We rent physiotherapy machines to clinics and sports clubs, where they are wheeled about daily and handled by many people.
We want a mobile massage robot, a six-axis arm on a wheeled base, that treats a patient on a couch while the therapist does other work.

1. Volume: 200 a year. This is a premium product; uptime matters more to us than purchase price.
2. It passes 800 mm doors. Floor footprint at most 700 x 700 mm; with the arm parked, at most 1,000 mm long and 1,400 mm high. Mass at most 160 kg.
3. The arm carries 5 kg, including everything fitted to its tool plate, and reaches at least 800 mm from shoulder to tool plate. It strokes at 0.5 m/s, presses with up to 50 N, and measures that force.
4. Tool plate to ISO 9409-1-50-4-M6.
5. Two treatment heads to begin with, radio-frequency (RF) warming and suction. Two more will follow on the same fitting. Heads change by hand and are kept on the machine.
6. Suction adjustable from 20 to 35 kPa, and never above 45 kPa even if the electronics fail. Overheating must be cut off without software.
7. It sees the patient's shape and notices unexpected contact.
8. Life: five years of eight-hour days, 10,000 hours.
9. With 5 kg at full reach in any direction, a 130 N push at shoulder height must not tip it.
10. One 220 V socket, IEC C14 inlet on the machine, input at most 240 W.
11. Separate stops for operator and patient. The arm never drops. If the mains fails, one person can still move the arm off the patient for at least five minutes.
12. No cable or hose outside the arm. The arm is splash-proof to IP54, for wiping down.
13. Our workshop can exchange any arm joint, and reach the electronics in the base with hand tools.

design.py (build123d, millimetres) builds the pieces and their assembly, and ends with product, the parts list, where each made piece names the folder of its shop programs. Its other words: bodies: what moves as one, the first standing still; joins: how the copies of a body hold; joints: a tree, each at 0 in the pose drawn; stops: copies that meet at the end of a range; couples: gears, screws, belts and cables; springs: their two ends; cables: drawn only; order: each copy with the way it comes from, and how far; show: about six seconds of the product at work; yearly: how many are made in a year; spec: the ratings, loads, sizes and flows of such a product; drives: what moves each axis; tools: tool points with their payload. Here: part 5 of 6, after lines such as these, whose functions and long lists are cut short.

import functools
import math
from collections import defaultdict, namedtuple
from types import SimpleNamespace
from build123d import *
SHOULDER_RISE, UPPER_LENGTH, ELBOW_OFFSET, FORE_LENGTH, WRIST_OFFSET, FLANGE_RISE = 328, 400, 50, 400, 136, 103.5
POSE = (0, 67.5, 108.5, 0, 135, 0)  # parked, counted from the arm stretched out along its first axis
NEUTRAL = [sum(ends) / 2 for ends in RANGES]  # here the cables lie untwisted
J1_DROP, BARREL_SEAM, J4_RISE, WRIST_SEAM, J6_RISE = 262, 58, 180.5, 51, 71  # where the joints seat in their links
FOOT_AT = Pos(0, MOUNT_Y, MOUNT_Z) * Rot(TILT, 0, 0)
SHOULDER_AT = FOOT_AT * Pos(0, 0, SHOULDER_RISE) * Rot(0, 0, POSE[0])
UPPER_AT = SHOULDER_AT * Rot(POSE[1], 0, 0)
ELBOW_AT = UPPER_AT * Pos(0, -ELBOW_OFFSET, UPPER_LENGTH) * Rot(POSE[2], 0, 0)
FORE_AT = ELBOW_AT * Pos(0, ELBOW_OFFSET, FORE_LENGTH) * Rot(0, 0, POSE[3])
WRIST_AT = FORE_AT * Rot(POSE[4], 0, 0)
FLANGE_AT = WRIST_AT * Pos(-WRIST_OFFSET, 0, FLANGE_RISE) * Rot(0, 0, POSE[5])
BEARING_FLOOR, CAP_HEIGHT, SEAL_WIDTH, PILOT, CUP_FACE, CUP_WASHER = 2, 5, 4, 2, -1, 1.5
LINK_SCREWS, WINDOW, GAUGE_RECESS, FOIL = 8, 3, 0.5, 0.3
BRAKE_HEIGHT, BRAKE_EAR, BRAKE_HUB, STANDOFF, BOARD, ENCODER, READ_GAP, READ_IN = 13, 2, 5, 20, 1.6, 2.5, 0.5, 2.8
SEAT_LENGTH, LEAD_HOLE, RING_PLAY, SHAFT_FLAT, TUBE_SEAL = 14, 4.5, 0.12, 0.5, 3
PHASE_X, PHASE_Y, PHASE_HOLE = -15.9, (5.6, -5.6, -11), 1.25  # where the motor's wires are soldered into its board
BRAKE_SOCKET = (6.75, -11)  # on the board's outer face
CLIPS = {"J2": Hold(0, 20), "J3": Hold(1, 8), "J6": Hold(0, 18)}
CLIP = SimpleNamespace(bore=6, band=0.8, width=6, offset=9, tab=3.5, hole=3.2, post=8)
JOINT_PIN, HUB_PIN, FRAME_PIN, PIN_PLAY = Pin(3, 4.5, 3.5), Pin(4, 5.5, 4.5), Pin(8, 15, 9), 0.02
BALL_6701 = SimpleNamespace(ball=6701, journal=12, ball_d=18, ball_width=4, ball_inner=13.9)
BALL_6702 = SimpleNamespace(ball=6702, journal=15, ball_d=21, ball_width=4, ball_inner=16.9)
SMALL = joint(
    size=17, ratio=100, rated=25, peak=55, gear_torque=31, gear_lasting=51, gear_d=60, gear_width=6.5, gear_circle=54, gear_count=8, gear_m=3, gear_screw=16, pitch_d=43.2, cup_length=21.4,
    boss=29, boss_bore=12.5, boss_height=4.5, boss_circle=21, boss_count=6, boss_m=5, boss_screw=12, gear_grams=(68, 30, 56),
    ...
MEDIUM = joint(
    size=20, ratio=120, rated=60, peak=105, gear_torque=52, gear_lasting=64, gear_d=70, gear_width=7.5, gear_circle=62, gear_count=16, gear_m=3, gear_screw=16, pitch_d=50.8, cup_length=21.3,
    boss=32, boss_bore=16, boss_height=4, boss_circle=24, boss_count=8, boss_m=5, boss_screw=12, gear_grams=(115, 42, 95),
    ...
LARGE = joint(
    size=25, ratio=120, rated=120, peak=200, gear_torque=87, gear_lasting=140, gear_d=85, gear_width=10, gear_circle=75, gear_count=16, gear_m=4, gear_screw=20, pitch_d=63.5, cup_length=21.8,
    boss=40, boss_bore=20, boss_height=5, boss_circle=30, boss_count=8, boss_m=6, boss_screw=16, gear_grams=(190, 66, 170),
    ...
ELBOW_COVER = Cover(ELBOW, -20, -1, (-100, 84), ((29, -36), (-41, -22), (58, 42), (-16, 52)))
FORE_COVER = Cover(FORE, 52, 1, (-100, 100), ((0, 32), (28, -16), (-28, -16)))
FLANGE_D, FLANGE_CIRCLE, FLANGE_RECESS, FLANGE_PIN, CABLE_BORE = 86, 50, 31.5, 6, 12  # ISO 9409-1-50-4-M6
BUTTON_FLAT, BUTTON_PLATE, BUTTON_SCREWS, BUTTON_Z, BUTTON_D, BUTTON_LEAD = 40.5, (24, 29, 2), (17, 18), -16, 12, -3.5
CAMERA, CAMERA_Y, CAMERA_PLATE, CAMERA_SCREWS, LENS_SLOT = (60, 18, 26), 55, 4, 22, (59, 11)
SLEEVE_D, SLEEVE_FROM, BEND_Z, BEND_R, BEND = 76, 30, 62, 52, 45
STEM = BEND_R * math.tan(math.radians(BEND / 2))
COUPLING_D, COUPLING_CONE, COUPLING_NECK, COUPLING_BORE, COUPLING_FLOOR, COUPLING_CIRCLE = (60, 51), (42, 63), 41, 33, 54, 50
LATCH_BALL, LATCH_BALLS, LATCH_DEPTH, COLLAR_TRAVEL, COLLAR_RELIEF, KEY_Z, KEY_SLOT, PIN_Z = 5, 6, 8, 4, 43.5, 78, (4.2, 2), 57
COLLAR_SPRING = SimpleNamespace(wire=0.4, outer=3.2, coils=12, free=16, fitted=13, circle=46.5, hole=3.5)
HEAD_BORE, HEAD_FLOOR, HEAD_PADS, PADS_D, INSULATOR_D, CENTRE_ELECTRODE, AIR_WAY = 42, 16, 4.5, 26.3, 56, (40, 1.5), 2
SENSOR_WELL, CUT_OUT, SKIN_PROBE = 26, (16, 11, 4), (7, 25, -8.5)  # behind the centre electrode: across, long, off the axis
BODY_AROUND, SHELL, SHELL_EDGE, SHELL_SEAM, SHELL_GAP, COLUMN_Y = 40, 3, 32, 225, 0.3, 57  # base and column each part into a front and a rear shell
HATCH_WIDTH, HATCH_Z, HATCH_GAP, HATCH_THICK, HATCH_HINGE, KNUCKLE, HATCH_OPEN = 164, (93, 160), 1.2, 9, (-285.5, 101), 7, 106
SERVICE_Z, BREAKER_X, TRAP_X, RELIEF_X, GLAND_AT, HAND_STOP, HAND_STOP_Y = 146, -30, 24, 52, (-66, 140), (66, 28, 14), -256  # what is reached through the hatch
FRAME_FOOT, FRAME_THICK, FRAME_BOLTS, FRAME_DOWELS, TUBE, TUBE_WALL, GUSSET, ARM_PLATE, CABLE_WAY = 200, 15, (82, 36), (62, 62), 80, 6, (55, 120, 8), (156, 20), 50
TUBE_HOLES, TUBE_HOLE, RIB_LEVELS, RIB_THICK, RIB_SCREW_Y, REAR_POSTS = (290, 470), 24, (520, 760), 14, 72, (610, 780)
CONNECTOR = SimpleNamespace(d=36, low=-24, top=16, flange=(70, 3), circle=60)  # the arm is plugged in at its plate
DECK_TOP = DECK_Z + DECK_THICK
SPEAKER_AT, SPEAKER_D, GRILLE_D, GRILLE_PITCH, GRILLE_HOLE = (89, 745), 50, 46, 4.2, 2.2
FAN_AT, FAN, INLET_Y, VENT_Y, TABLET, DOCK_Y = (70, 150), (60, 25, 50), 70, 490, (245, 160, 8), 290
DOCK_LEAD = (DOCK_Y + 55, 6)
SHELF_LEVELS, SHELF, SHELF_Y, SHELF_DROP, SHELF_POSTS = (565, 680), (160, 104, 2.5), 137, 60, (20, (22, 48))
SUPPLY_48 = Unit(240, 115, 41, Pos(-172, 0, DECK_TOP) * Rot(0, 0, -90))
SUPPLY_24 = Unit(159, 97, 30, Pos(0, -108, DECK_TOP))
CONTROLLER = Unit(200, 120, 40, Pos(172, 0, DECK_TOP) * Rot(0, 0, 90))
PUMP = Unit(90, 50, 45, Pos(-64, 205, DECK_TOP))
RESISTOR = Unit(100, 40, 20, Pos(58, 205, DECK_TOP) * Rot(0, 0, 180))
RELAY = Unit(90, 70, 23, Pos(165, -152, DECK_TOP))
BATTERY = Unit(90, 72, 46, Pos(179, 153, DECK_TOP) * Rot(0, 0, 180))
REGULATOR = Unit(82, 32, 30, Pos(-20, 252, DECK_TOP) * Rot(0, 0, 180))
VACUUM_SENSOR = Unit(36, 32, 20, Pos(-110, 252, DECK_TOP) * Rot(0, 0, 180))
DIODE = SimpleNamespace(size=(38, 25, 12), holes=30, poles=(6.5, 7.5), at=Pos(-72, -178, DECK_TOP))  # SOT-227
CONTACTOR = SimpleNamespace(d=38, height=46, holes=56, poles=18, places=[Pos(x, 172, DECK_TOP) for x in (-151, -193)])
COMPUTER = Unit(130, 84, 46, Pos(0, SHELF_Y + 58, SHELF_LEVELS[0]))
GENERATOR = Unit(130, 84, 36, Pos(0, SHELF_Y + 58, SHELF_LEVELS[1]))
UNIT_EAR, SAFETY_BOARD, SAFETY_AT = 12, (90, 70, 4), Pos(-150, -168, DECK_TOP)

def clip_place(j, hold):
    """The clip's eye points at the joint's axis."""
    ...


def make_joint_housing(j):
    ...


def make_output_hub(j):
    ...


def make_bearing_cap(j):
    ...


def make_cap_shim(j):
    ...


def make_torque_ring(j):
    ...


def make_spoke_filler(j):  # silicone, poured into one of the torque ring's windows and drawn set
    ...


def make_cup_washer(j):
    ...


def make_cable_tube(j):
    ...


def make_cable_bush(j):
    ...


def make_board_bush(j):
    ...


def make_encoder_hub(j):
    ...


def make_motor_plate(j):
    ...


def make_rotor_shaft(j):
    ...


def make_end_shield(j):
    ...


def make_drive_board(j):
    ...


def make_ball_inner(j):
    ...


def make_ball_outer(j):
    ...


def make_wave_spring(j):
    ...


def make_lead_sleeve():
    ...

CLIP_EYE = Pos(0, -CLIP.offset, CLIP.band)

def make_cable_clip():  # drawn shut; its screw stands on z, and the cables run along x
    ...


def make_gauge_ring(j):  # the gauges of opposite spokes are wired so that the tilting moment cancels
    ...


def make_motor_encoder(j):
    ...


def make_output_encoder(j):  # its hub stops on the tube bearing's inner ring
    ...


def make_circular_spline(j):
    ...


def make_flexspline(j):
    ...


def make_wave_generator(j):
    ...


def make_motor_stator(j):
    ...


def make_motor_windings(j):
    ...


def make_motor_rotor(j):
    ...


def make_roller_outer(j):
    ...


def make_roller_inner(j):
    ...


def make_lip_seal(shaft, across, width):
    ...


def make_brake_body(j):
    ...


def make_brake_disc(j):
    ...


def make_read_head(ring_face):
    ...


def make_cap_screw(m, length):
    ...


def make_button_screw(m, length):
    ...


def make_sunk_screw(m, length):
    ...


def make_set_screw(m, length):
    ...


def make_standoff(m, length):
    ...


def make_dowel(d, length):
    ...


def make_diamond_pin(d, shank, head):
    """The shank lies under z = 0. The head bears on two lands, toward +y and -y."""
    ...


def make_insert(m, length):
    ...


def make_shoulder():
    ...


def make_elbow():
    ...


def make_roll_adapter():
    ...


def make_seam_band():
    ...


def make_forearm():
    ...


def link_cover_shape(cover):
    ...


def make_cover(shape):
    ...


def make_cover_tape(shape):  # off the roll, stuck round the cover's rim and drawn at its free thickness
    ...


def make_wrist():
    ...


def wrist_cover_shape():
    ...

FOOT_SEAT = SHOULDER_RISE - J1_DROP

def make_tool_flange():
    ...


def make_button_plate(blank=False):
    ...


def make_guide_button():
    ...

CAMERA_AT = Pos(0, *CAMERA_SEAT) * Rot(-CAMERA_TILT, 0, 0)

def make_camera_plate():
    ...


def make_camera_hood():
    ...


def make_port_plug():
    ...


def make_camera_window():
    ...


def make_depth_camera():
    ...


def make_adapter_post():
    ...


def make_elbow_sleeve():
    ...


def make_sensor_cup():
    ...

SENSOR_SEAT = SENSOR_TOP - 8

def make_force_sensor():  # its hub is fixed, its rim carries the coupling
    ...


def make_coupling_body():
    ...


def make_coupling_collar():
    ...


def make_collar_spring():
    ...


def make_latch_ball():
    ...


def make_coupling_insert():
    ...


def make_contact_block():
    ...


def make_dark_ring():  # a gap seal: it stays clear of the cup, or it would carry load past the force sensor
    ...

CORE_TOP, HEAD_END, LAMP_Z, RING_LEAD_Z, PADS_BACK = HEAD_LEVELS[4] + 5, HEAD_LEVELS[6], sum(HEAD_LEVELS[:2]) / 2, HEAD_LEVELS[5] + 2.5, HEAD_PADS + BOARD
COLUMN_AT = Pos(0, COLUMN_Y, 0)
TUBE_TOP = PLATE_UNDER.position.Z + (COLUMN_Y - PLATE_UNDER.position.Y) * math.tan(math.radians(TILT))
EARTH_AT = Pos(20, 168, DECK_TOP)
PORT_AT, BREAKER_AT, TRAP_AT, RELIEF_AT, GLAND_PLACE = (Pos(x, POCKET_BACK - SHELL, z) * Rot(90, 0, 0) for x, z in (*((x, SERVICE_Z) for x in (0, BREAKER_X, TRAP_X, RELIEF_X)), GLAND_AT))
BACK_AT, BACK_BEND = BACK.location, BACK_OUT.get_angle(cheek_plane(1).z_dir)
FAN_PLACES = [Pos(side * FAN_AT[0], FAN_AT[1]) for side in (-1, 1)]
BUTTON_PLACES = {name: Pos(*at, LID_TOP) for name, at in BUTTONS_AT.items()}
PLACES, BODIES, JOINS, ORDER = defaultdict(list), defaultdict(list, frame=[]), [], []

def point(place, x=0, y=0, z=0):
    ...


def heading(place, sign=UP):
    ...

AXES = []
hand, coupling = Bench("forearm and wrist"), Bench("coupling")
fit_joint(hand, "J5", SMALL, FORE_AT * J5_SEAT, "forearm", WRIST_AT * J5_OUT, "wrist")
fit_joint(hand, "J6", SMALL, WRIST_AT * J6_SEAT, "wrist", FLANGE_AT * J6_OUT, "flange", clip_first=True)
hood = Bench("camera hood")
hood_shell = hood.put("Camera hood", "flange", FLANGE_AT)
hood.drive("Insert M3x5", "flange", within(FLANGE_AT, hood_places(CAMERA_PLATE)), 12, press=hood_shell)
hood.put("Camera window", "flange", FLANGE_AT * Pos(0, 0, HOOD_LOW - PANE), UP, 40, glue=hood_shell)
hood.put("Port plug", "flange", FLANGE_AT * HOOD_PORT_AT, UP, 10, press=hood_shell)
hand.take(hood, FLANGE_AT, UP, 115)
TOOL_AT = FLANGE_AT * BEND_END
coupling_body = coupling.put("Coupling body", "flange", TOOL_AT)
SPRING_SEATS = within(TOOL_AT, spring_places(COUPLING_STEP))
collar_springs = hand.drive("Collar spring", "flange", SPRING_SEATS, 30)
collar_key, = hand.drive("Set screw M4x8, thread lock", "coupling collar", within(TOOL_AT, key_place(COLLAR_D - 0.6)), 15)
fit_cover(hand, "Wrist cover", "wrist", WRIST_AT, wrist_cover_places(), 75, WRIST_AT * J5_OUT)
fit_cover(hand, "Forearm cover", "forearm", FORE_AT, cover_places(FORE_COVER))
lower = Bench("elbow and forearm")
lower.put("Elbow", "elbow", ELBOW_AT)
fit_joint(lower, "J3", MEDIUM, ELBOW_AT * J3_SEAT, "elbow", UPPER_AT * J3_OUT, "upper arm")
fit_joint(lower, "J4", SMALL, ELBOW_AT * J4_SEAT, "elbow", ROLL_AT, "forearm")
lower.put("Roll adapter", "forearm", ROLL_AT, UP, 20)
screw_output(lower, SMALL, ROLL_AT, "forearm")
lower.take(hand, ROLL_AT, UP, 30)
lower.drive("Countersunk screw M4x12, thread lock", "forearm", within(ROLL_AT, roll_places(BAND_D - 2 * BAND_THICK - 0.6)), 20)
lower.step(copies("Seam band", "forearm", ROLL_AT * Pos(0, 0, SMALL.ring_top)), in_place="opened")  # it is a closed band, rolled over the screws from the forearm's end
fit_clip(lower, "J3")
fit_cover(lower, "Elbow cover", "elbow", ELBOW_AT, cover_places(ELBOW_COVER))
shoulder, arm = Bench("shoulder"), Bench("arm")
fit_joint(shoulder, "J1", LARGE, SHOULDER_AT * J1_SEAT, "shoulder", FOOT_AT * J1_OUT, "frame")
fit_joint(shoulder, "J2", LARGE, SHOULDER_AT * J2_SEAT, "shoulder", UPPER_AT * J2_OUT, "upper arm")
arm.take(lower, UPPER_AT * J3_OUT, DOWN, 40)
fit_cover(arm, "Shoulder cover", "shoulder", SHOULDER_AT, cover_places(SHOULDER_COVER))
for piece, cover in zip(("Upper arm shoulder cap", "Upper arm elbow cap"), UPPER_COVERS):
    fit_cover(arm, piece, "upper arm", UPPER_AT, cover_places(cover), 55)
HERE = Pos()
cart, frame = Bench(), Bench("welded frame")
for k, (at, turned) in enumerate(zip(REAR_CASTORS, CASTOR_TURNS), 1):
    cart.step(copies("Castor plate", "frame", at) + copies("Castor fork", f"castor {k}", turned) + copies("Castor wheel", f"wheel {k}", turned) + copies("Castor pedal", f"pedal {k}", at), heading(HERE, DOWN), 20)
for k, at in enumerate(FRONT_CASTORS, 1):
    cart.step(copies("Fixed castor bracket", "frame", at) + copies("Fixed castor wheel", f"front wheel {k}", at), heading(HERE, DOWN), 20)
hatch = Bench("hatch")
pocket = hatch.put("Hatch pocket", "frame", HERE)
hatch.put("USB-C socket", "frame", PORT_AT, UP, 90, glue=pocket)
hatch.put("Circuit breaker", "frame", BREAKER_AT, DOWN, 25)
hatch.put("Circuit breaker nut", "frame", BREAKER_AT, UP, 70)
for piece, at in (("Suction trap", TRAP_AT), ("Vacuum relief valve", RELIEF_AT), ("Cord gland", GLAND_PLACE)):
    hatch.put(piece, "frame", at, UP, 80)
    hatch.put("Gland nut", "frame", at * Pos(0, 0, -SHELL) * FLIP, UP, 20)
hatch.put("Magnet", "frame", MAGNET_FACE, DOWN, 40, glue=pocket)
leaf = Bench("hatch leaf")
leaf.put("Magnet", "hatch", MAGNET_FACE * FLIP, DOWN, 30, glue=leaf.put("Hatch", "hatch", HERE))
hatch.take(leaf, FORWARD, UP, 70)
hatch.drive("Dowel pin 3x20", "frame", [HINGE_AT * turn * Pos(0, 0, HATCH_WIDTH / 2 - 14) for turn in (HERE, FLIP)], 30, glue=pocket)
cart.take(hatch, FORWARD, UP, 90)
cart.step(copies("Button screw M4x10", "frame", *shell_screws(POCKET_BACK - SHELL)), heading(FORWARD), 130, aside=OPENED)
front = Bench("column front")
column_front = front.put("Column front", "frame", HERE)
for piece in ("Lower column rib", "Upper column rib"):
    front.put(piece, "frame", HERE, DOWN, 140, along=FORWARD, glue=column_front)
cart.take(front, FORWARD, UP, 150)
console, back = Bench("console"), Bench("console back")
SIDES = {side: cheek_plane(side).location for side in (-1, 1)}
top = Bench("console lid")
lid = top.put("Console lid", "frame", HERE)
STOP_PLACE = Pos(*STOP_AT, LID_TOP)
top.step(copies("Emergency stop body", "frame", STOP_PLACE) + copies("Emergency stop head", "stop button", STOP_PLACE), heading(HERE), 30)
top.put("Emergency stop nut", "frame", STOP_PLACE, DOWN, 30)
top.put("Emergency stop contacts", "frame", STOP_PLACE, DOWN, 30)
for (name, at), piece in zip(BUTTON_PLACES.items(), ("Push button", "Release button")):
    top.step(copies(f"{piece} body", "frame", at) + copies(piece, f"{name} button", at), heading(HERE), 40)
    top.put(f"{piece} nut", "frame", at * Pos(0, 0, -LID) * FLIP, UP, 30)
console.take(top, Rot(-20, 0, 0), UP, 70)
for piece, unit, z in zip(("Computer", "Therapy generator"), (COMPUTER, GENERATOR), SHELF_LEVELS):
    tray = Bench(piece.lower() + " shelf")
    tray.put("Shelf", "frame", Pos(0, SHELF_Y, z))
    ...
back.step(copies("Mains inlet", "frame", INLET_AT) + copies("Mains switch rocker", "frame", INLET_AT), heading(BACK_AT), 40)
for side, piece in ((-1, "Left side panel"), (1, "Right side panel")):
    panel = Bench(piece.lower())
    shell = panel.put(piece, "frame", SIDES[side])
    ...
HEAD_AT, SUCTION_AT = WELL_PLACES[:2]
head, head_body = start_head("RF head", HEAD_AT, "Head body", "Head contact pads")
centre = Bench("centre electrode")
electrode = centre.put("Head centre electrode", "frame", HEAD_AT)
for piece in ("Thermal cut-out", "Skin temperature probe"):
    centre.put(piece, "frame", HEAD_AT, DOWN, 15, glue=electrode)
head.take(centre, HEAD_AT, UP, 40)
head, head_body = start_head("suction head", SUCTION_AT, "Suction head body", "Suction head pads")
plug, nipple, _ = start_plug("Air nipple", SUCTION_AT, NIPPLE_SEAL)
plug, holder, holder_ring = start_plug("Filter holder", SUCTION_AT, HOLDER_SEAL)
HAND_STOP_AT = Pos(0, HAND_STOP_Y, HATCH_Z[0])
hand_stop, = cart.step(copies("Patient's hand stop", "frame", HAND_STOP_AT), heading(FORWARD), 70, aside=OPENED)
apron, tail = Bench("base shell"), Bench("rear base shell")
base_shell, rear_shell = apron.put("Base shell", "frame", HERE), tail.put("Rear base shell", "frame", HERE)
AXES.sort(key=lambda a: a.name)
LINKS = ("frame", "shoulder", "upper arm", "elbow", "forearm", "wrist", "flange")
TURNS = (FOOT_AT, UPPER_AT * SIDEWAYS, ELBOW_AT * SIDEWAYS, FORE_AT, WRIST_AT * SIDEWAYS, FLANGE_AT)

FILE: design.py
STOPS = [{"joint": "hatch", "at": 0, "between": ["Hatch-1", pocket]}, {"joint": "hatch", "at": HATCH_OPEN, "between": ["Hatch-1", base_shell]},
         *({"joint": "coupling collar", "at": end, "between": [collar_key, coupling_body]} for end in (0, COLLAR_TRAVEL))]
SPRINGS = [{"copy": name, "from": ["flange", point(seat)], "to": ["coupling collar", point(seat, z=COLLAR_SPRING.fitted)]} for name, seat in zip(collar_springs, SPRING_SEATS)]


def pose(seconds, *angles):
    return {"move": {a.name: angle - parked for a, angle, parked in zip(AXES, angles, POSE)}, "seconds": seconds}


SHOW = [pose(1.4, 18, -33, 143, -4, -22, -17), pose(0.6, 16, -11, 138, 4, -42, -18), pose(1, 52, 12, 97, 75, -64, -57), pose(0.8, 4, 0, 104, 12, -19, -12),
        pose(0.7, -24, 6, 113, 19, -24, 19), pose(0.5, -10, -15, 125, 5, 0, 5), pose(1.4, *POSE)]


# ================================================================ ELECTRICS
# Supply rails
#   220 V, 6.3 A at most   inlet with switch, fuses and filter -> 48 V supply -> 24 V supply; its earth core goes to the tag on a bare spot of the base plate
#   48 V, 10 A, and 21 A for five seconds   48 V supply -> diode module -> breaker 10 A behind the hatch -> two contactors in series -> safety board (soft start, chopper for the braking resistor)
#                          -> arm connector -> drive boards J1 to J3, on plugs of 13 A -> fuse 6.3 A on board J3 -> J4 to J6, on plugs of 6.5 A.
#                          J2 takes 9.8 A at its rated torque and full speed, and 16.4 A at its peak; the controller slows a move that would take more than the rail gives, and caps the RF too, to keep the input within 240 W
#   24 V, 10 A             24 V supply -> release battery, and the safety relay's instant contacts; the two supplies share their 0 V
#   24 V, switched, 8 A    the safety relay's instant contacts -> therapy generator, vacuum pump and vacuum regulator
#   24 V, backed up, 10 A  release battery -> arm controller, computer, safety relay and contactor coils (77 W), for ten minutes after the mains has gone
#                          -> the diode module's other half, ahead of the breaker and both contactors (105 W to float the arm). Nothing feeds the arm's rail behind them
#   12 V, 3.3 V            made from the arm's rail on each drive board, for its gate driver, processor and sensors
# Bus
#   CAN FD runs from the arm controller through all drive boards. It ends in 120 ohm on the safety board and on drive board J6, the only one whose solder jumper is closed.
# Stop circuit
#   The stop button and the patient's hand stop lie in series in both channels of the safety relay, which the controller's watchdog opens too.
#   At once: RF and pump are off and the suction is vented; the drives brake under power, and lift the RF head off the skin. During suction they brake and stop pressing, but don't lift.
#   After 0.5 s: both contactors open, and the brakes fall in. The reset button restarts only if both mirror contacts have closed.
#   When the mains fails, the brakes fall in at once, and the controller, which runs on, opens the safety relay.
#   The release button carries no power: its two contacts are inputs of the controller, which heeds them only if both close together after both were open.
#   While it is held, with both stops clear and the relay reset, also without mains, the drives take the arm's weight and only then lift their brakes, so that one hand moves it.
# Suction
#   cup -> oil pad and filter -> air nipple -> hose through all six joints -> relief valve -> trap -> vacuum sensor -> regulator -> pump
#   The regulator holds the vacuum that is set, 20 to 40 kPa for massage. If the sensor reads 5 kPa more, the controller opens the safety relay.
#   The relief valve needs no power, and lets air in at 40 kPa (222 N on the cup's mouth); it takes a key to set it higher, up to the head's 80 kPa.
# Loads and inputs
#   motor J1..J6           three-phase bridge on its drive board, for J1 and J2 12 A without a rest and 19 A at peak torque; three wires through the end shield and the board
#   brake J1..J6           low-side switch on its drive board, pulsed to 24 V; brake lead; it falls in when the rail is cut
#   two encoders a joint   read heads soldered under the drive board
#   torque sensor J1..J6   bridge amplifier on the drive board; gauge lead through the cable tube
#   guide button           input of drive board J6, on a three-pole plug that doesn't go into the brake's socket; button lead through the flange
#   camera                 computer; USB lead (in the arm a screened data pair and a 5 V pair) through all six joints
#   force sensor           arm controller; sensor line (a 24 V pair and an RS485 pair) through all six joints, and on to four poles of the contact block
#   head's electrodes      therapy generator; coaxial RF lead through all six joints to the other two poles; a cut-out on the centre electrode opens it at 45 C
#   head's probe and lamps the sensor line's poles; the controller holds the skin at 42 C
#   vacuum pump            output of the arm controller, through the safety relay
#   vacuum regulator       set point from the arm controller; its supply is looped on from the pump
#   vacuum sensor, release button, the battery's mains-fail contact   inputs of the arm controller; a lead each
#   fans, speakers, tablet's charging lead   outputs of the computer; service socket: port of the arm controller
# The leads are drawn through the joints before their contacts are put into the plugs.
CABLES, BEND_DIAMETERS = [], 3.15
BLACK, GREY, ORANGE, RED = "black rubber", "grey plastic", "#d9772a plastic", "#c0281e plastic"


def on(body, frame, *corners_):
    return [(body, (frame * Pos(*corner)).position) for corner in corners_]


def cable(d, finish, way, radius=0):
    """A cable along straight runs, with a bend at each corner."""
    heads = [(b - a).normalized() for (_, a), (_, b) in zip(way, way[1:])]
    through = [(*way[0], heads[0])]
    for (body, corner), before, after in zip(way[1:], heads, heads[1:]):
        leg = max((radius or BEND_DIAMETERS * d) * math.tan(math.radians(before.get_angle(after)) / 2), 0.6)
        through += [(body, corner - before * leg, before), (body, corner + after * leg, after)]
    through.append((*way[-1], heads[-1]))
    CABLES.append({"d": d, "finish": finish, "through": [[body, [round(v, 2) for v in at], [round(v, 3) for v in head]] for body, at, head in through]})


def pair(d, aside, way):
    """Two wires side by side."""
    for finish, side in ((RED, 0.6), (BLACK, -0.6)):
        cable(d, finish, [(body, corner + aside * side * d) for body, corner in way])


# ---------------------------------------------------------------- in the arm
# Sheathed cables climb the column, and join two boards of one link. None of them crosses a joint.
Strand = namedtuple("Strand", "d finish x y")  # its place beside the others
HARNESS, GAUGE_LEAD = Strand(4, BLACK, 2.8, 0), Strand(1, ORANGE, 0, 3.8)
SENSOR_LINE, SUCTION = Strand(3, GREY, 1, 3.1), Strand(3, "clear", -2.5, 2.1)
USB_LEAD, RF_LEAD = Strand(2.8, GREY, -3, -1.4), Strand(2.5, RED, 0.3, -3.5)
# From the arm connector on, their cores lie loose round the hose (soft polyurethane 3 x 2). They are fine-stranded robot wire in ETFE, rated for torsion:
#   harness       AWG 20 singles for 48 V and 0 V, two of each up to J3 and one beyond, and an AWG 26 pair for the bus
#   sensor line   two AWG 26 pairs
#   USB lead      an AWG 30 pair of 90 ohm in a spiral screen, and an AWG 26 pair
#   RF lead       AWG 30 micro-coaxial wire with a spiral screen
# Only their plugs and the three clips hold them. Between these they turn and slide freely in the joints' tubes, and in a loose braided sleeve in each link.
Core = namedtuple("Core", "d finish radius angle pole", defaults=(0,))  # its place round the hose, and along its plug
HEAD_CORES = (Core(SUCTION.d, "clear", 0, 0), Core(1.6, GREY, 2.3, 342), Core(1.6, GREY, 2.3, 198), Core(1.4, RED, 2.2, 270))
USB_CORES = (Core(1.6, GREY, 2.3, 54, 1), Core(1.6, BLACK, 2.3, 126, -1))
WRIST_CORES = (Core(1.3, RED, 2.6, 18, 3), Core(1.6, GREY, 2.8, 90), Core(1.3, BLACK, 2.6, 162, -3))
SHOULDER_CORES = (*WRIST_CORES, Core(1.3, RED, 2.6, 306, 5), Core(1.3, BLACK, 2.6, 234, -5))
BUNDLE_BEND, CORE_BEND, USB_Z = 10, 8, 23  # radii; where the camera's lead leaves the adapter
SOCKET_HEIGHT = 3.5  # of the two harness sockets, either side of a drive board's hole
TURN_OUT = (FOOT_SEAT - CONNECTOR.top, 46, 64, 130, 46, FLANGE_RISE - J6_RISE + BEND_Z + STEM)  # where the bundle leaves each axis, beyond the output
TURN_BEHIND = {"J1": 70, "J4": 26, "J5": 25}  # and behind a board that has no clip


def beyond(k):
    a = AXES[k]
    return on(a.driven, a.out, (0, 0, TURN_OUT[k]))


def behind(k):
    """Where the bundle leaves a joint's axis behind its board, and its way out through the clip."""
    a = AXES[k]
    if a.name not in CLIPS:
        return on(a.held, a.at, (0, 0, a.j.board - BOARD - TURN_BEHIND[a.name]))
    hold, inward = CLIPS[a.name], math.sqrt((a.j.board_circle / 2) ** 2 - CLIP.offset ** 2)
    return on(a.held, a.at * clip_place(a.j, hold) * CLIP_EYE, (-inward, 0, 0), (hold.straight, 0, 0))


BUNDLE = (beyond(0) + behind(0) + behind(1)[::-1] + beyond(1) + on("upper arm", UPPER_AT, (100, 0, 60), (98, 0, 225), (112, -38, 345)) + beyond(2)
          + behind(2) + on("elbow", ELBOW_AT, (-24, 44, 56)) + behind(3) + beyond(3) + on("forearm", FORE_AT, (30, 0, -50), (60, 0, -22)) + behind(4)
          + beyond(4) + behind(5)[::-1] + beyond(5) + on("flange", TOOL_AT, (0, 0, COUPLING_FLOOR)))

def laid(core):
    """A core's corners in each link, beside the bundle's middle line. Each joint winds it by as much as it stands off its neutral."""
    heads = [(b - a).normalized() for (_, a), (_, b) in zip(BUNDLE, BUNDLE[1:])]
    aside, runs = Plane(FOOT_AT * Rot(0, 0, core.angle)).x_dir * core.radius, {"frame": []}
    for (body, corner), before, after in zip(BUNDLE, heads[:1] + heads, heads + heads[-1:]):
        if body not in runs:
            k = LINKS.index(body) - 1
            aside, runs[body] = aside.rotate(Axis((0, 0, 0), heading(TURNS[k])), POSE[k] - NEUTRAL[k]), []
        mitred = aside - before * aside.dot(after) / (1 + before.dot(after))
        runs[body].append((body, corner + mitred))
        aside = mitred - after * mitred.dot(after)
    return runs


def socket(k, side, x=0, lift=0):
    a = AXES[k]
    return on(a.held, a.at, (x, side * a.j.socket, a.j.board - BOARD - SOCKET_HEIGHT - lift))


def plugged(s, z):
    return on("frame", FOOT_AT, (2 * s.x, 2 * s.y, z))


def up_the_column(s):
    return on("frame", COLUMN_AT, (2 * s.x, 2 * s.y, TUBE_HOLES[1] + 120), (2 * s.x, 2 * s.y + 20, TUBE_TOP - 45)) + plugged(s, CONNECTOR.low - 16) + plugged(s, CONNECTOR.low)


def loop_to_socket(k, side, core):
    return socket(k, side, -side * core.pole, TURN_BEHIND[AXES[k].name] - SOCKET_HEIGHT) + socket(k, side, -side * core.pole)


def through_the_arm(core):
    return sum(laid(core).values(), [])


def terminal(unit, x, out=0, up=0):
    return on("frame", unit.at, (x, unit.width / 2 - 5 + out, unit.height / 2 + up))


def from_terminal(unit, x, out=28, up=14):
    return terminal(unit, x) + terminal(unit, x, out, up)


def to_terminal(*place):
    return from_terminal(*place)[::-1]


def over_the_side(unit, x):
    return from_terminal(unit, x, 0, unit.height / 2 + 22) + on("frame", unit.at, (math.copysign(unit.length / 2 + 33, x), 28, unit.height + 22))


def safety_terminal(x, y):
    return on("frame", SAFETY_AT, (x, y, STANDOFF + BOARD + 12))


def fixed(*corners_):
    return on("frame", HERE, *corners_)


def into_console(x, z, low):
    """From the base up behind the frame tube, and through the column's rear wall."""
    y, level, lane = COLUMN_Y + TUBE / 2 + 13, TUBE_HOLES[1] + z, 2.5 * x + math.copysign(8, x)
    return fixed((lane, y + 8, low), (lane, y + 8, 275), (x, y, level), (x, SHELF_Y + 25, level))


def out_of_console(s, x):
    """Through the column's rear wall into the frame tube."""
    return fixed((x, SHELF_Y + 40, TUBE_HOLES[1] + 5.5), (x, COLUMN_Y + 2 * s.y, TUBE_HOLES[1] + 5.5))


def into_the_tube(s, y):
    return fixed((TUBE / 2 + 25, COLUMN_Y + y, TUBE_HOLES[0]), (2 * s.x, COLUMN_Y + y, TUBE_HOLES[0]))


def from_relay(k, z):
    return from_terminal(RELAY, 9 * k, 0, z - DECK_TOP - RELAY.height / 2)


h = HARNESS
cable(*h[:2], safety_terminal(18.7, 28.5) + fixed((-108, -112, 176), (-80, -45, 180), (30, -15, 205), (70, 25, 225)) + into_the_tube(h, -4) + up_the_column(h))
cable(*h[:2], socket(0, -1) + socket(0, -1, -8, 30) + on("shoulder", SHOULDER_AT, (-33, 18, -78), (-46, 22, -38)) + socket(1, 1))
cable(*h[:2], socket(2, 1) + on("elbow", ELBOW_AT, (-36, 37, 20), (-18, 56, 58)) + socket(3, 1))
for core in SHOULDER_CORES:
    run = laid(core)
    cable(*core[:2], run["frame"] + run["shoulder"][:1] + loop_to_socket(0, 1, core), CORE_BEND)
    cable(*core[:2], socket(1, -1, core.pole) + run["shoulder"][-1:] + run["upper arm"] + run["elbow"][:1] + socket(2, -1, core.pole), CORE_BEND)
for core in WRIST_CORES:
    run = laid(core)
    cable(*core[:2], loop_to_socket(3, -1, core)[::-1] + run["elbow"][-1:] + run["forearm"][:-1] + socket(4, 1, -core.pole), CORE_BEND)
    cable(*core[:2], loop_to_socket(4, -1, core)[::-1] + run["forearm"][-1:] + run["wrist"][:1] + on("wrist", WRIST_AT, (-108, -10 - core.pole, -54))
          + socket(5, 1, -core.pole, 36) + socket(5, 1, -core.pole), CORE_BEND)
cable(*RF_LEAD[:2], over_the_side(GENERATOR, -35) + fixed((-98, 222, 530)) + out_of_console(RF_LEAD, -2.5) + up_the_column(RF_LEAD))
cable(*USB_LEAD[:2], over_the_side(COMPUTER, 8) + fixed((92, 226, 525)) + out_of_console(USB_LEAD, 2.5) + up_the_column(USB_LEAD))
cable(*SENSOR_LINE[:2], from_terminal(CONTROLLER, 30, 22, 40) + fixed((80, 50, 225)) + into_the_tube(SENSOR_LINE, 0) + up_the_column(SENSOR_LINE))
bulkhead = lambda at, side, out: on("frame", at, (2.5 * side, 0, -9), (2.5 * side, 0, -out))
air_port = lambda unit, side, *outs: on("frame", unit.at, *((side * (unit.length / 2 + out), 0, 12) for out in outs))
cable(*SUCTION[:2], bulkhead(RELIEF_AT, 1, 24) + fixed((50, -172, 178), (85, -20, 195), (95, 70, 225)) + into_the_tube(SUCTION, 3.6) + up_the_column(SUCTION))
cable(*SUCTION[:2], bulkhead(TRAP_AT, 1, 22) + bulkhead(RELIEF_AT, -1, 22)[::-1])
cable(*SUCTION[:2], on("frame", VACUUM_SENSOR.at, *((0, -4, VACUUM_SENSOR.height + z) for z in (0, 30))) + fixed((-80, 110, 205), (-70, -20, 208), (15, -165, 176)) + bulkhead(TRAP_AT, -1, 20)[::-1])
cable(*SUCTION[:2], air_port(REGULATOR, 1, 0) + air_port(VACUUM_SENSOR, -1, 0))
cable(*SUCTION[:2], on("frame", PUMP.at, (25, 0, PUMP.height + 10), (25, 0, PUMP.height + 28)) + air_port(REGULATOR, -1, 60, 0))
for core in HEAD_CORES:
    cable(*core[:2], through_the_arm(core), BUNDLE_BEND)
for core in USB_CORES:
    cable(*core[:2], through_the_arm(core)[:-2] + on("flange", FLANGE_AT, (core.pole, 2, USB_Z)) + on("flange", FLANGE_AT * CAMERA_AT, (core.pole, -CAMERA[1] / 2, USB_Z - CAMERA_PLATE)), BUNDLE_BEND)
for a in AXES:
    j, g = a.j, GAUGE_LEAD
    for finish, pad, (x, y) in zip((RED, BLACK, ORANGE), PHASE_Y, ((0.3, -1), (0.8, 0.7), (-1, 0.3))):
        x, top = x - j.lead_circle / 2, j.board - BOARD
        cable(1.4, finish, on(a.held, a.at, (x, y, j.shield_top + 1), (x, y, top - 4.8), (PHASE_X, -pad, top - 4.8), (PHASE_X, -pad, top)))
    for finish, side, (x, y) in zip((RED, BLACK), (1, -1), ((-0.3, 1.5), (-1.1, -1.1))):  # the brake's leads pass the board beside the motor's
        x, (u, v) = x - j.lead_circle / 2, BRAKE_SOCKET
        cable(1, finish, on(a.held, a.at, (-j.lead_circle / 2, 5 * side, j.rear - BRAKE_HEIGHT), (x, y, j.board + 3), (x, y, top - 6.2), (PHASE_X + 2, 5 + y, top - 6.2), (u - side / 2, -v, top - 3)))
    cable(*g[:2], on(a.driven, a.out, (0, j.neck / 2 - 2, j.gauge_face + FOIL), (0, j.ring_bore / 2 + 1, j.ring_top + 0.8), (g.x, g.y, j.ring_top + 0.8))
          + on(a.held, a.at, (g.x, g.y, j.board - BOARD - 6), (10.5, 20.75, j.board - BOARD - 3)))
for finish, x, y, beside in ((RED, 3.6, -0.4, -0.4), (BLACK, 3.6, 0.4, 0.4)):  # to the guide button
    cable(0.6, finish, on("wrist", AXES[5].at, (24.25, y - 7, SMALL.board - BOARD - 3), (x, y, SMALL.board - BOARD - 6)) + on("flange", FLANGE_AT, (x, y, BUTTON_LEAD), (12, beside, BUTTON_LEAD), (BUTTON_FLAT - 0.8, beside, BUTTON_LEAD),
                                                                                  (BUTTON_FLAT - 0.8, beside, BUTTON_Z), (BUTTON_FLAT + BUTTON_PLATE[2], beside, BUTTON_Z)))
for side in (1, -1):  # each pair of the sensor line branches to the force sensor
    cable(1.5, GREY, on("flange", TOOL_AT, (2.2 * side, -0.7, 0), (side * CABLE_BORE / 2, 0, SENSOR_SEAT)))

# ---------------------------------------------------------------- in the head; the leads are welded to the electrodes
ELECTRODE_BACK = HEAD_END - CENTRE_ELECTRODE[1]
cable(1.6, RED, on("frame", HEAD_AT, (0, CUT_OUT[2], PADS_BACK), (0, CUT_OUT[2], ELECTRODE_BACK - CUT_OUT[1])))
cable(1.6, RED, on("frame", HEAD_AT, (-5, CUT_OUT[2], ELECTRODE_BACK - CUT_OUT[1]), (-5, CUT_OUT[2], ELECTRODE_BACK - 18), (-10.5, -5, ELECTRODE_BACK - 18), (-10.5, -5, ELECTRODE_BACK)))
cable(1.6, BLACK, on("frame", HEAD_AT, (3.5, 0, PADS_BACK), (3.5, 0, LAMP_Z), (12, 0, RING_LEAD_Z), (INSULATOR_D / 2 + 4, 0, RING_LEAD_Z)))
cable(2.5, GREY, on("frame", HEAD_AT, (0, -3.5, PADS_BACK), (0, -3.5, LAMP_Z), (0, SKIN_PROBE[2], ELECTRODE_BACK - SKIN_PROBE[1])))
pair(1, Vector(0, 1, 0), on("frame", HEAD_AT, (-3.5, 0, PADS_BACK), (-3.5, 0, LAMP_Z), (2 - HEAD_BORE / 2, 0, LAMP_Z)))

# ---------------------------------------------------------------- in the base and the console: the supplies
in_console = lambda *corners_: on("frame", BACK_AT, *corners_)
cable(6, BLACK, in_console((6, INLET_Y, -24), (6, INLET_Y, -60)) + into_console(-6, -5, 190)[::-1] + fixed((-65, 110, 190)) + to_terminal(SUPPLY_48, -60, 14, 32))
cable(2.5, "#7fb23a plastic", in_console((-6, INLET_Y, -24), (-6, INLET_Y, -50)) + into_console(2, -9.5, 175)[::-1] + on("frame", EARTH_AT, (45, -20, 40), (45, 0, 2.3), (18, 0, 2.3)))
cable(6, BLACK, from_terminal(SUPPLY_48, -20, 32, 25) + fixed((-70, -30, 170)) + terminal(SUPPLY_24, -45))
cable(4, BLACK, from_terminal(SUPPLY_24, 20, 14, 30) + fixed((80, -42, 174), (160, -42, 174)) + to_terminal(BATTERY, -6, 8, 34))
cable(3, BLACK, from_terminal(SUPPLY_24, -22, 4, 22) + fixed((-75, -55, 160)) + to_terminal(SUPPLY_48, 38, 14, 14))
cable(4, BLACK, from_terminal(SUPPLY_24, 45, 0, 35) + from_relay(-3, 168)[::-1])
cable(3, BLACK, from_terminal(CONTROLLER, 66, 0, 36) + from_terminal(BATTERY, 20, 0, 36)[::-1])
pole = lambda k, side: on("frame", CONTACTOR.places[k], *((side * CONTACTOR.poles / 2, 0, CONTACTOR.height + z) for z in (3, 14)))
breaker = lambda side: on("frame", BREAKER_AT, *((5 * side, 0, -SHELL - z) for z in (28, 42)))
diode = lambda x, y, up: on("frame", DIODE.at, *((x * DIODE.poles[0], y * DIODE.poles[1], DIODE.size[2] + z) for z in (0, up)))  # anodes at +y; the cathodes are strapped
cable(3, RED, from_terminal(SUPPLY_48, 75, 12, 18) + diode(-1, 1, 24)[::-1])
cable(3, RED, from_terminal(BATTERY, -20, 0, 40) + fixed((130, 60, 190), (90, -50, 186)) + diode(1, 1, 24)[::-1])
cable(3, RED, diode(1, -1, 14) + breaker(-1)[::-1])
cable(3, RED, breaker(1) + fixed((-30, -150, 168), (-105, -20, 180), (-125, 120, 182)) + pole(0, 1)[::-1])
cable(3, RED, pole(0, -1) + pole(1, 1)[::-1])
cable(3, RED, pole(1, -1) + fixed((-180, 60, 178), (-167, -110, 170)) + safety_terminal(-17, 28.5))
cable(3, BLACK, from_terminal(SUPPLY_48, 55, 0, 32) + fixed((-178, -110, 170)) + safety_terminal(-32, 28.5))
pair(2, Vector(0, 0, 1), safety_terminal(38.5, 11.5) + fixed((-88, -135, 166), (-70, -85, 168), (-120, 0, 172), (-95, 120, 172), (25, 165, 160)) + terminal(RESISTOR, 20))

# ---------------------------------------------------------------- the stop circuit
under_lid = lambda at, x, y, z: on("frame", at, (x, y, z - 35), (x, y, z))
cable(4, ORANGE, from_relay(3, 166) + fixed((112, -75, 192), (108, 105, 200)) + into_console(0.5, -2, 215) + fixed((110, 226, 520), (110, 226, 735)) + under_lid(STOP_PLACE, 5, 14, -47))
cable(3, ORANGE, under_lid(STOP_PLACE, -5, -14, -47)[::-1] + under_lid(BUTTON_PLACES["reset"], 0, 0, -30))
cable(4, BLACK, on("frame", HAND_STOP_AT, (-HAND_STOP[0] / 2, 0, 7)) + fixed((GLAND_AT[0], -262, HATCH_Z[0] + 7)) + on("frame", GLAND_PLACE, (0, 0, 29), (0, 0, -30))
      + fixed((-45, -172, 170), (90, -160, 168)) + from_relay(-2, 162)[::-1])
cable(4, ORANGE, from_relay(2, 172) + fixed((95, -60, 200), (-70, -35, 200), (-112, 120, 190)) + on("frame", CONTACTOR.places[0] * Rot(0, 0, -45), (CONTACTOR.d / 2 + 18, 0, 40), (CONTACTOR.d / 2, 0, 38)))
cable(2.5, ORANGE, [corner for at, turn, way in zip(CONTACTOR.places, (-100, -80), (1, -1)) for corner in on("frame", at * Rot(0, 0, turn), (CONTACTOR.d / 2, 0, 30), (CONTACTOR.d / 2 + 12, 0, 30))[::way]])
cable(4, BLACK, from_relay(1, 176) + fixed((100, -65, 208), (100, 100, 212), (20, 165, 225)) + into_console(-8, 2, 240) + fixed((-106, 224, 520)) + over_the_side(GENERATOR, -15)[::-1])
cable(3, BLACK, from_relay(0, 172) + fixed((104, -70, 182), (102, 140, 182), (15, 200, 160)) + on("frame", PUMP.at, (PUMP.length / 2, 0, 25)))
cable(4, GREY, from_relay(-1, 176) + from_terminal(CONTROLLER, -66, 0, 36)[::-1])
cable(3, ORANGE, from_terminal(CONTROLLER, 59, 0, 50) + fixed((70, 140, 205)) + into_console(8.5, 2, 225) + fixed((-92, 215, 530), (-92, 205, 745)) + under_lid(BUTTON_PLACES["release"], 0, 0, -30))

# ---------------------------------------------------------------- controller and computer
cable(4, GREY, safety_terminal(24.5, -28.5) + fixed((-80, -185, 162), (60, -165, 156), (95, -70, 168)) + to_terminal(CONTROLLER, -30, 24, 22))
cable(4, BLACK, from_terminal(CONTROLLER, -10, 20, 26) + fixed((92, -60, 170), (60, -165, 162), (0, -190, SERVICE_Z)) + on("frame", PORT_AT, (0, 0, -16)))
cable(5, GREY, from_terminal(CONTROLLER, 52, 22, 34) + fixed((70, 118, 195)) + into_console(6.5, -4.5, 200) + fixed((98, 222, 520)) + over_the_side(COMPUTER, 35)[::-1])
cable(3, GREY, from_terminal(CONTROLLER, 42, 16, 14) + fixed((108, 170, 156), (95, 236, 160)) + to_terminal(REGULATOR, -20, 0, 25))
cable(3, GREY, from_terminal(CONTROLLER, 47, 9, 4) + fixed((112, 170, 148), (102, 240, 168)) + to_terminal(VACUUM_SENSOR, -8, 0, 40))
cable(3, BLACK, on("frame", PUMP.at, *((PUMP.length / 2 + x, 12, 38) for x in (0, 12))) + to_terminal(REGULATOR, -10, 0, 23))
cable(3, GREY, over_the_side(COMPUTER, 18) + over_the_side(GENERATOR, 15)[::-1])  # RS485 only
cable(4, BLACK, terminal(COMPUTER, 0, -5, 6) + in_console((0, DOCK_LEAD[0], 2.5)))
for side, fan, plane in zip((1, -1), FAN_PLACES, (SIDES[1], SIDES[-1])):
    pair(1.4, Vector(1, 0, 0), from_terminal(COMPUTER, side * 25, 10, 6) + in_console((fan.position.X, FAN_AT[1] + 80, -16), (fan.position.X, FAN_AT[1] + FAN[0] / 2, -16)))
    pair(1.4, Vector(0.7, 0.7 * side, 0), from_terminal(COMPUTER, side * 42, 10, 8) + fixed((side * 96, 235, 620)) + on("frame", plane, (*SPEAKER_AT, -side * 24), (*SPEAKER_AT, -side * 12)))


if __name__ == "__main__":
    assembly = Compound(children=[
        *[at * piece for piece in [make_forearm()] for at in PLACES["Forearm"]],  # Forearm
        *[at * piece for piece in [make_joint_housing(SMALL)] for at in PLACES["Joint housing 17"]],  # Joint housing 17
        *[at * piece for piece in [make_diamond_pin(*JOINT_PIN)] for at in PLACES["Diamond pin 3x8"]],  # Diamond pin 3x8
        *[at * piece for piece in [make_output_hub(SMALL)] for at in PLACES["Output hub 17"]],  # Output hub 17
        *[at * piece for piece in [make_roller_inner(SMALL)] for at in PLACES["Crossed roller inner ring 17"]],  # Crossed roller inner ring 17
        *[at * piece for piece in [make_roller_outer(SMALL)] for at in PLACES["Crossed roller outer ring 17"]],  # Crossed roller outer ring 17
        *[at * piece for piece in [make_flexspline(SMALL)] for at in PLACES["Flexspline 17"]],  # Flexspline 17
        *[at * piece for piece in [make_cup_washer(SMALL)] for at in PLACES["Cup washer 17"]],  # Cup washer 17
        *[at * piece for piece in [make_cap_screw(5, 12)] for at in PLACES["Joint screw M5x12, thread lock"]],  # Joint screw M5x12, thread lock
        *[at * piece for piece in [make_cable_tube(SMALL)] for at in PLACES["Cable tube 17"]],  # Cable tube 17
        *[at * piece for piece in [make_bearing_cap(SMALL)] for at in PLACES["Bearing cap 17"]],  # Bearing cap 17
        *[at * piece for piece in [make_cap_shim(SMALL)] for at in PLACES["Cap shim 17"]],  # Cap shim 17
        *[at * piece for piece in [make_lip_seal(SMALL.neck, SMALL.seal_d, SEAL_WIDTH)] for at in PLACES["Output seal 17"]],  # Output seal 17
        *[at * piece for piece in [make_cap_screw(3, 12)] for at in PLACES["Joint screw M3x12, thread lock"]],  # Joint screw M3x12, thread lock
        *[at * piece for piece in [make_cable_bush(SMALL)] for at in PLACES["Cable bush 17"]],  # Cable bush 17
        *[at * piece for piece in [make_torque_ring(SMALL)] for at in PLACES["Torque sensor ring 17"]],  # Torque sensor ring 17
        *[at * piece for piece in [make_spoke_filler(SMALL)] for at in PLACES["Spoke filler 17"]],  # Spoke filler 17
        *[at * piece for piece in [make_gauge_ring(SMALL)] for at in PLACES["Strain gauge ring 17"]],  # Strain gauge ring 17
        *[at * piece for piece in [make_cap_screw(4, 12)] for at in PLACES["Joint screw M4x12, thread lock"]],  # Joint screw M4x12, thread lock
        *[at * piece for piece in [make_circular_spline(SMALL)] for at in PLACES["Circular spline 17"]],  # Circular spline 17
        *[at * piece for piece in [make_rotor_shaft(SMALL)] for at in PLACES["Rotor shaft 17"]],  # Rotor shaft 17
        *[at * piece for piece in [make_motor_rotor(SMALL)] for at in PLACES["Motor rotor 17"]],  # Motor rotor 17
        *[at * piece for piece in [make_ball_inner(SMALL)] for at in PLACES["Rotor bearing 6803 inner ring"]],  # Rotor bearing 6803 inner ring
        *[at * piece for piece in [make_ball_outer(SMALL)] for at in PLACES["Rotor bearing 6803 outer ring"]],  # Rotor bearing 6803 outer ring
        *[at * piece for piece in [make_wave_spring(SMALL)] for at in PLACES["Wave spring 17"]],  # Wave spring 17
        *[at * piece for piece in [make_motor_plate(SMALL)] for at in PLACES["Motor plate 17"]],  # Motor plate 17
        *[at * piece for piece in [make_wave_generator(SMALL)] for at in PLACES["Wave generator 17"]],  # Wave generator 17
        *[at * piece for piece in [make_lip_seal(BALL_6701.journal, BALL_6701.ball_d, TUBE_SEAL)] for at in PLACES["Tube seal 12"]],  # Tube seal 12
        *[at * piece for piece in [make_cap_screw(3, 16)] for at in PLACES["Joint screw M3x16, thread lock"]],  # Joint screw M3x16, thread lock
        *[at * piece for piece in [make_motor_stator(SMALL)] for at in PLACES["Motor stator 17"]],  # Motor stator 17
        *[at * piece for piece in [make_motor_windings(SMALL)] for at in PLACES["Motor windings 17"]],  # Motor windings 17
        *[at * piece for piece in [make_end_shield(SMALL)] for at in PLACES["End shield 17"]],  # End shield 17
        *[at * piece for piece in [make_lead_sleeve()] for at in PLACES["Lead sleeve"]],  # Lead sleeve
        *[at * piece for piece in [make_sunk_screw(3, 8)] for at in PLACES["Countersunk screw M3x8, thread lock"]],  # Countersunk screw M3x8, thread lock
        *[at * piece for piece in [make_brake_body(SMALL)] for at in PLACES["Brake body 17"]],  # Brake body 17
        *[at * piece for piece in [make_brake_disc(SMALL)] for at in PLACES["Brake disc 17"]],  # Brake disc 17
        *[at * piece for piece in [make_standoff(3, 20)] for at in PLACES["Standoff M3x20"]],  # Standoff M3x20
        *[at * piece for piece in [make_encoder_hub(SMALL)] for at in PLACES["Encoder hub 17"]],  # Encoder hub 17
        *[at * piece for piece in [make_ball_inner(BALL_6701)] for at in PLACES["Tube bearing 6701 inner ring"]],  # Tube bearing 6701 inner ring
        *[at * piece for piece in [make_ball_outer(BALL_6701)] for at in PLACES["Tube bearing 6701 outer ring"]],  # Tube bearing 6701 outer ring
        *[at * piece for piece in [make_motor_encoder(SMALL)] for at in PLACES["Motor encoder ring 17"]],  # Motor encoder ring 17

        *[at * piece for piece in [make_output_encoder(SMALL)] for at in PLACES["Output encoder ring 17"]],  # Output encoder ring 17
        *[at * piece for piece in [make_drive_board(SMALL)] for at in PLACES["Drive board 17"]],  # Drive board 17
        *[at * piece for piece in [make_read_head(SMALL.ring_face)] for at in PLACES["Motor encoder read head"]],  # Motor encoder read head
        *[at * piece for piece in [make_read_head(SMALL.tube_end)] for at in PLACES["Output encoder read head"]],  # Output encoder read head
        *[at * piece for piece in [make_board_bush(SMALL)] for at in PLACES["Board bush 12"]],  # Board bush 12
        *[at * piece for piece in [make_button_screw(3, 6)] for at in PLACES["Button screw M3x6, thread lock"]],  # Button screw M3x6, thread lock
        *[at * piece for piece in [make_standoff(3, CLIP.post)] for at in PLACES["Standoff M3x8"]],  # Standoff M3x8
        *[at * piece for piece in [make_cable_clip()] for at in PLACES["Cable clip"]],  # Cable clip
        *[at * piece for piece in [make_cap_screw(3, 25)] for at in PLACES["Joint screw M3x25, thread lock"]],  # Joint screw M3x25, thread lock
        *[at * piece for piece in [make_wrist()] for at in PLACES["Wrist"]],  # Wrist
        *[at * piece for piece in [make_cap_screw(3, 10)] for at in PLACES["Joint screw M3x10, thread lock"]],  # Joint screw M3x10, thread lock
        *[at * piece for piece in [make_tool_flange()] for at in PLACES["Tool flange"]],  # Tool flange
        *[at * piece for piece in [make_button_plate()] for at in PLACES["Button plate"]],  # Button plate
        *[at * piece for piece in [make_button_plate(blank=True)] for at in PLACES["Blank plate"]],  # Blank plate
        *[at * piece for piece in [make_cap_screw(2, 6)] for at in PLACES["Cap screw M2x6, thread lock"]],  # Cap screw M2x6, thread lock
        *[at * piece for piece in [make_guide_button()] for at in PLACES["Guide button"]],  # Guide button
        *[at * piece for piece in [make_dowel(6, 16)] for at in PLACES["Dowel pin 6x16"]],  # Dowel pin 6x16
        *[at * piece for piece in [make_camera_plate()] for at in PLACES["Camera plate"]],  # Camera plate
        *[at * piece for piece in [make_depth_camera()] for at in PLACES["Depth camera"]],  # Depth camera
        *[at * piece for piece in [make_button_screw(3, 8)] for at in PLACES["Button screw M3x8, nylon patch"]],  # Button screw M3x8, nylon patch
        *[at * piece for piece in [make_adapter_post()] for at in PLACES["Angled adapter"]],  # Angled adapter
        *[at * piece for piece in [make_cap_screw(6, 20)] for at in PLACES["Cap screw M6x20, nylon patch"]],  # Cap screw M6x20, nylon patch
        *[at * piece for piece in [make_camera_hood()] for at in PLACES["Camera hood"]],  # Camera hood
        *[at * piece for piece in [make_insert(3, 5)] for at in PLACES["Insert M3x5"]],  # Insert M3x5
        *[at * piece for piece in [make_camera_window()] for at in PLACES["Camera window"]],  # Camera window
        *[at * piece for piece in [make_port_plug()] for at in PLACES["Port plug"]],  # Port plug
        *[at * piece for piece in [make_elbow_sleeve()] for at in PLACES["Elbow sleeve"]],  # Elbow sleeve
        *[at * piece for piece in [make_sensor_cup()] for at in PLACES["Sensor cup"]],  # Sensor cup
        *[at * piece for piece in [make_force_sensor()] for at in PLACES["Force sensor"]],  # Force sensor
        *[at * piece for piece in [make_cap_screw(4, 45)] for at in PLACES["Cap screw M4x45, thread lock"]],  # Cap screw M4x45, thread lock
        *[at * piece for piece in [make_coupling_body()] for at in PLACES["Coupling body"]],  # Coupling body
        *[at * piece for piece in [make_dark_ring()] for at in PLACES["Coupling seal ring"]],  # Coupling seal ring
        *[at * piece for piece in [make_coupling_insert()] for at in PLACES["Coupling insert"]],  # Coupling insert
        *[at * piece for piece in [make_contact_block()] for at in PLACES["Contact block"]],  # Contact block
        *[at * piece for piece in [make_dowel(3, 6)] for at in PLACES["Dowel pin 3x6"]],  # Dowel pin 3x6
        *[at * piece for piece in [make_set_screw(3, 16)] for at in PLACES["Set screw M3x16, thread lock"]],  # Set screw M3x16, thread lock
        *[at * piece for piece in [make_cap_screw(4, 20)] for at in PLACES["Cap screw M4x20, thread lock"]],  # Cap screw M4x20, thread lock
        *[at * piece for piece in [make_latch_ball()] for at in PLACES["Latch ball"]],  # Latch ball
        *[at * piece for piece in [make_collar_spring()] for at in PLACES["Collar spring"]],  # Collar spring
        *[at * piece for piece in [make_coupling_collar()] for at in PLACES["Coupling collar"]],  # Coupling collar
        *[at * piece for piece in [make_set_screw(4, 8)] for at in PLACES["Set screw M4x8, thread lock"]],  # Set screw M4x8, thread lock
        *[at * piece for piece in [make_dowel(3, 12)] for at in PLACES["Dowel pin 3x12"]],  # Dowel pin 3x12
        *[at * piece for piece in [make_cover(wrist_cover_shape())] for at in PLACES["Wrist cover"]],  # Wrist cover
        *[at * piece for piece in [make_cover_tape(wrist_cover_shape())] for at in PLACES["Wrist cover tape"]],  # Wrist cover tape
        *[at * piece for piece in [make_cap_screw(3, 10)] for at in PLACES["Cover screw M3x10, nylon patch"]],  # Cover screw M3x10, nylon patch
        *[at * piece for piece in [make_cover(link_cover_shape(FORE_COVER))] for at in PLACES["Forearm cover"]],  # Forearm cover
        *[at * piece for piece in [make_cover_tape(link_cover_shape(FORE_COVER))] for at in PLACES["Forearm cover tape"]],  # Forearm cover tape
        *[at * piece for piece in [make_elbow()] for at in PLACES["Elbow"]],  # Elbow
        *[at * piece for piece in [make_joint_housing(MEDIUM)] for at in PLACES["Joint housing 20"]],  # Joint housing 20
        *[at * piece for piece in [make_output_hub(MEDIUM)] for at in PLACES["Output hub 20"]],  # Output hub 20
        *[at * piece for piece in [make_roller_inner(MEDIUM)] for at in PLACES["Crossed roller inner ring 20"]],  # Crossed roller inner ring 20
        *[at * piece for piece in [make_roller_outer(MEDIUM)] for at in PLACES["Crossed roller outer ring 20"]],  # Crossed roller outer ring 20
        *[at * piece for piece in [make_flexspline(MEDIUM)] for at in PLACES["Flexspline 20"]],  # Flexspline 20
        *[at * piece for piece in [make_cup_washer(MEDIUM)] for at in PLACES["Cup washer 20"]],  # Cup washer 20
        *[at * piece for piece in [make_cable_tube(MEDIUM)] for at in PLACES["Cable tube 20"]],  # Cable tube 20
        *[at * piece for piece in [make_bearing_cap(MEDIUM)] for at in PLACES["Bearing cap 20"]],  # Bearing cap 20
        *[at * piece for piece in [make_cap_shim(MEDIUM)] for at in PLACES["Cap shim 20"]],  # Cap shim 20
        *[at * piece for piece in [make_lip_seal(MEDIUM.neck, MEDIUM.seal_d, SEAL_WIDTH)] for at in PLACES["Output seal 20"]],  # Output seal 20
        *[at * piece for piece in [make_cable_bush(MEDIUM)] for at in PLACES["Cable bush 20"]],  # Cable bush 20
        *[at * piece for piece in [make_torque_ring(MEDIUM)] for at in PLACES["Torque sensor ring 20"]],  # Torque sensor ring 20
        *[at * piece for piece in [make_spoke_filler(MEDIUM)] for at in PLACES["Spoke filler 20"]],  # Spoke filler 20
        *[at * piece for piece in [make_diamond_pin(*HUB_PIN)] for at in PLACES["Diamond pin 4x10"]],  # Diamond pin 4x10
        *[at * piece for piece in [make_gauge_ring(MEDIUM)] for at in PLACES["Strain gauge ring 20"]],  # Strain gauge ring 20
        *[at * piece for piece in [make_circular_spline(MEDIUM)] for at in PLACES["Circular spline 20"]],  # Circular spline 20
        *[at * piece for piece in [make_rotor_shaft(MEDIUM)] for at in PLACES["Rotor shaft 20"]],  # Rotor shaft 20
        *[at * piece for piece in [make_motor_rotor(MEDIUM)] for at in PLACES["Motor rotor 20"]],  # Motor rotor 20
        *[at * piece for piece in [make_ball_inner(MEDIUM)] for at in PLACES["Rotor bearing 6804 inner ring"]],  # Rotor bearing 6804 inner ring
        *[at * piece for piece in [make_ball_outer(MEDIUM)] for at in PLACES["Rotor bearing 6804 outer ring"]],  # Rotor bearing 6804 outer ring
        *[at * piece for piece in [make_wave_spring(MEDIUM)] for at in PLACES["Wave spring 20"]],  # Wave spring 20
        *[at * piece for piece in [make_motor_plate(MEDIUM)] for at in PLACES["Motor plate 20"]],  # Motor plate 20
        *[at * piece for piece in [make_wave_generator(MEDIUM)] for at in PLACES["Wave generator 20"]],  # Wave generator 20
        *[at * piece for piece in [make_lip_seal(BALL_6702.journal, BALL_6702.ball_d, TUBE_SEAL)] for at in PLACES["Tube seal 15"]],  # Tube seal 15
        *[at * piece for piece in [make_motor_stator(MEDIUM)] for at in PLACES["Motor stator 20"]],  # Motor stator 20
        *[at * piece for piece in [make_motor_windings(MEDIUM)] for at in PLACES["Motor windings 20"]],  # Motor windings 20
        *[at * piece for piece in [make_end_shield(MEDIUM)] for at in PLACES["End shield 20"]],  # End shield 20
        *[at * piece for piece in [make_brake_body(MEDIUM)] for at in PLACES["Brake body 20"]],  # Brake body 20
        *[at * piece for piece in [make_brake_disc(MEDIUM)] for at in PLACES["Brake disc 20"]],  # Brake disc 20
        *[at * piece for piece in [make_encoder_hub(MEDIUM)] for at in PLACES["Encoder hub 20"]],  # Encoder hub 20
        *[at * piece for piece in [make_ball_inner(BALL_6702)] for at in PLACES["Tube bearing 6702 inner ring"]],  # Tube bearing 6702 inner ring
        *[at * piece for piece in [make_ball_outer(BALL_6702)] for at in PLACES["Tube bearing 6702 outer ring"]],  # Tube bearing 6702 outer ring
        *[at * piece for piece in [make_motor_encoder(MEDIUM)] for at in PLACES["Motor encoder ring 20"]],  # Motor encoder ring 20
        *[at * piece for piece in [make_output_encoder(MEDIUM)] for at in PLACES["Output encoder ring 20"]],  # Output encoder ring 20
        *[at * piece for piece in [make_drive_board(MEDIUM)] for at in PLACES["Drive board 20"]],  # Drive board 20
        *[at * piece for piece in [make_board_bush(MEDIUM)] for at in PLACES["Board bush 15"]],  # Board bush 15
        *[at * piece for piece in [make_cap_screw(3, 30)] for at in PLACES["Joint screw M3x30, thread lock"]],  # Joint screw M3x30, thread lock
        *[at * piece for piece in [make_roll_adapter()] for at in PLACES["Roll adapter"]],  # Roll adapter
        *[at * piece for piece in [make_sunk_screw(4, 12)] for at in PLACES["Countersunk screw M4x12, thread lock"]],  # Countersunk screw M4x12, thread lock
        *[at * piece for piece in [make_seam_band()] for at in PLACES["Seam band"]],  # Seam band
        *[at * piece for piece in [make_cover(link_cover_shape(ELBOW_COVER))] for at in PLACES["Elbow cover"]],  # Elbow cover
        *[at * piece for piece in [make_cover_tape(link_cover_shape(ELBOW_COVER))] for at in PLACES["Elbow cover tape"]],  # Elbow cover tape
        *[at * piece for piece in [make_shoulder()] for at in PLACES["Shoulder"]],  # Shoulder
        *[at * piece for piece in [make_joint_housing(LARGE)] for at in PLACES["Joint housing 25"]],  # Joint housing 25
        *[at * piece for piece in [make_output_hub(LARGE)] for at in PLACES["Output hub 25"]],  # Output hub 25
        *[at * piece for piece in [make_roller_inner(LARGE)] for at in PLACES["Crossed roller inner ring 25"]],  # Crossed roller inner ring 25
        *[at * piece for piece in [make_roller_outer(LARGE)] for at in PLACES["Crossed roller outer ring 25"]],  # Crossed roller outer ring 25
        *[at * piece for piece in [make_flexspline(LARGE)] for at in PLACES["Flexspline 25"]],  # Flexspline 25
        *[at * piece for piece in [make_cup_washer(LARGE)] for at in PLACES["Cup washer 25"]],  # Cup washer 25
        *[at * piece for piece in [make_cap_screw(6, 16)] for at in PLACES["Joint screw M6x16, thread lock"]],  # Joint screw M6x16, thread lock
        *[at * piece for piece in [make_cable_tube(LARGE)] for at in PLACES["Cable tube 25"]],  # Cable tube 25
        *[at * piece for piece in [make_bearing_cap(LARGE)] for at in PLACES["Bearing cap 25"]],  # Bearing cap 25
        *[at * piece for piece in [make_cap_shim(LARGE)] for at in PLACES["Cap shim 25"]],  # Cap shim 25
        *[at * piece for piece in [make_lip_seal(LARGE.neck, LARGE.seal_d, SEAL_WIDTH)] for at in PLACES["Output seal 25"]],  # Output seal 25
        *[at * piece for piece in [make_cable_bush(LARGE)] for at in PLACES["Cable bush 25"]],  # Cable bush 25
        *[at * piece for piece in [make_torque_ring(LARGE)] for at in PLACES["Torque sensor ring 25"]],  # Torque sensor ring 25
        *[at * piece for piece in [make_spoke_filler(LARGE)] for at in PLACES["Spoke filler 25"]],  # Spoke filler 25
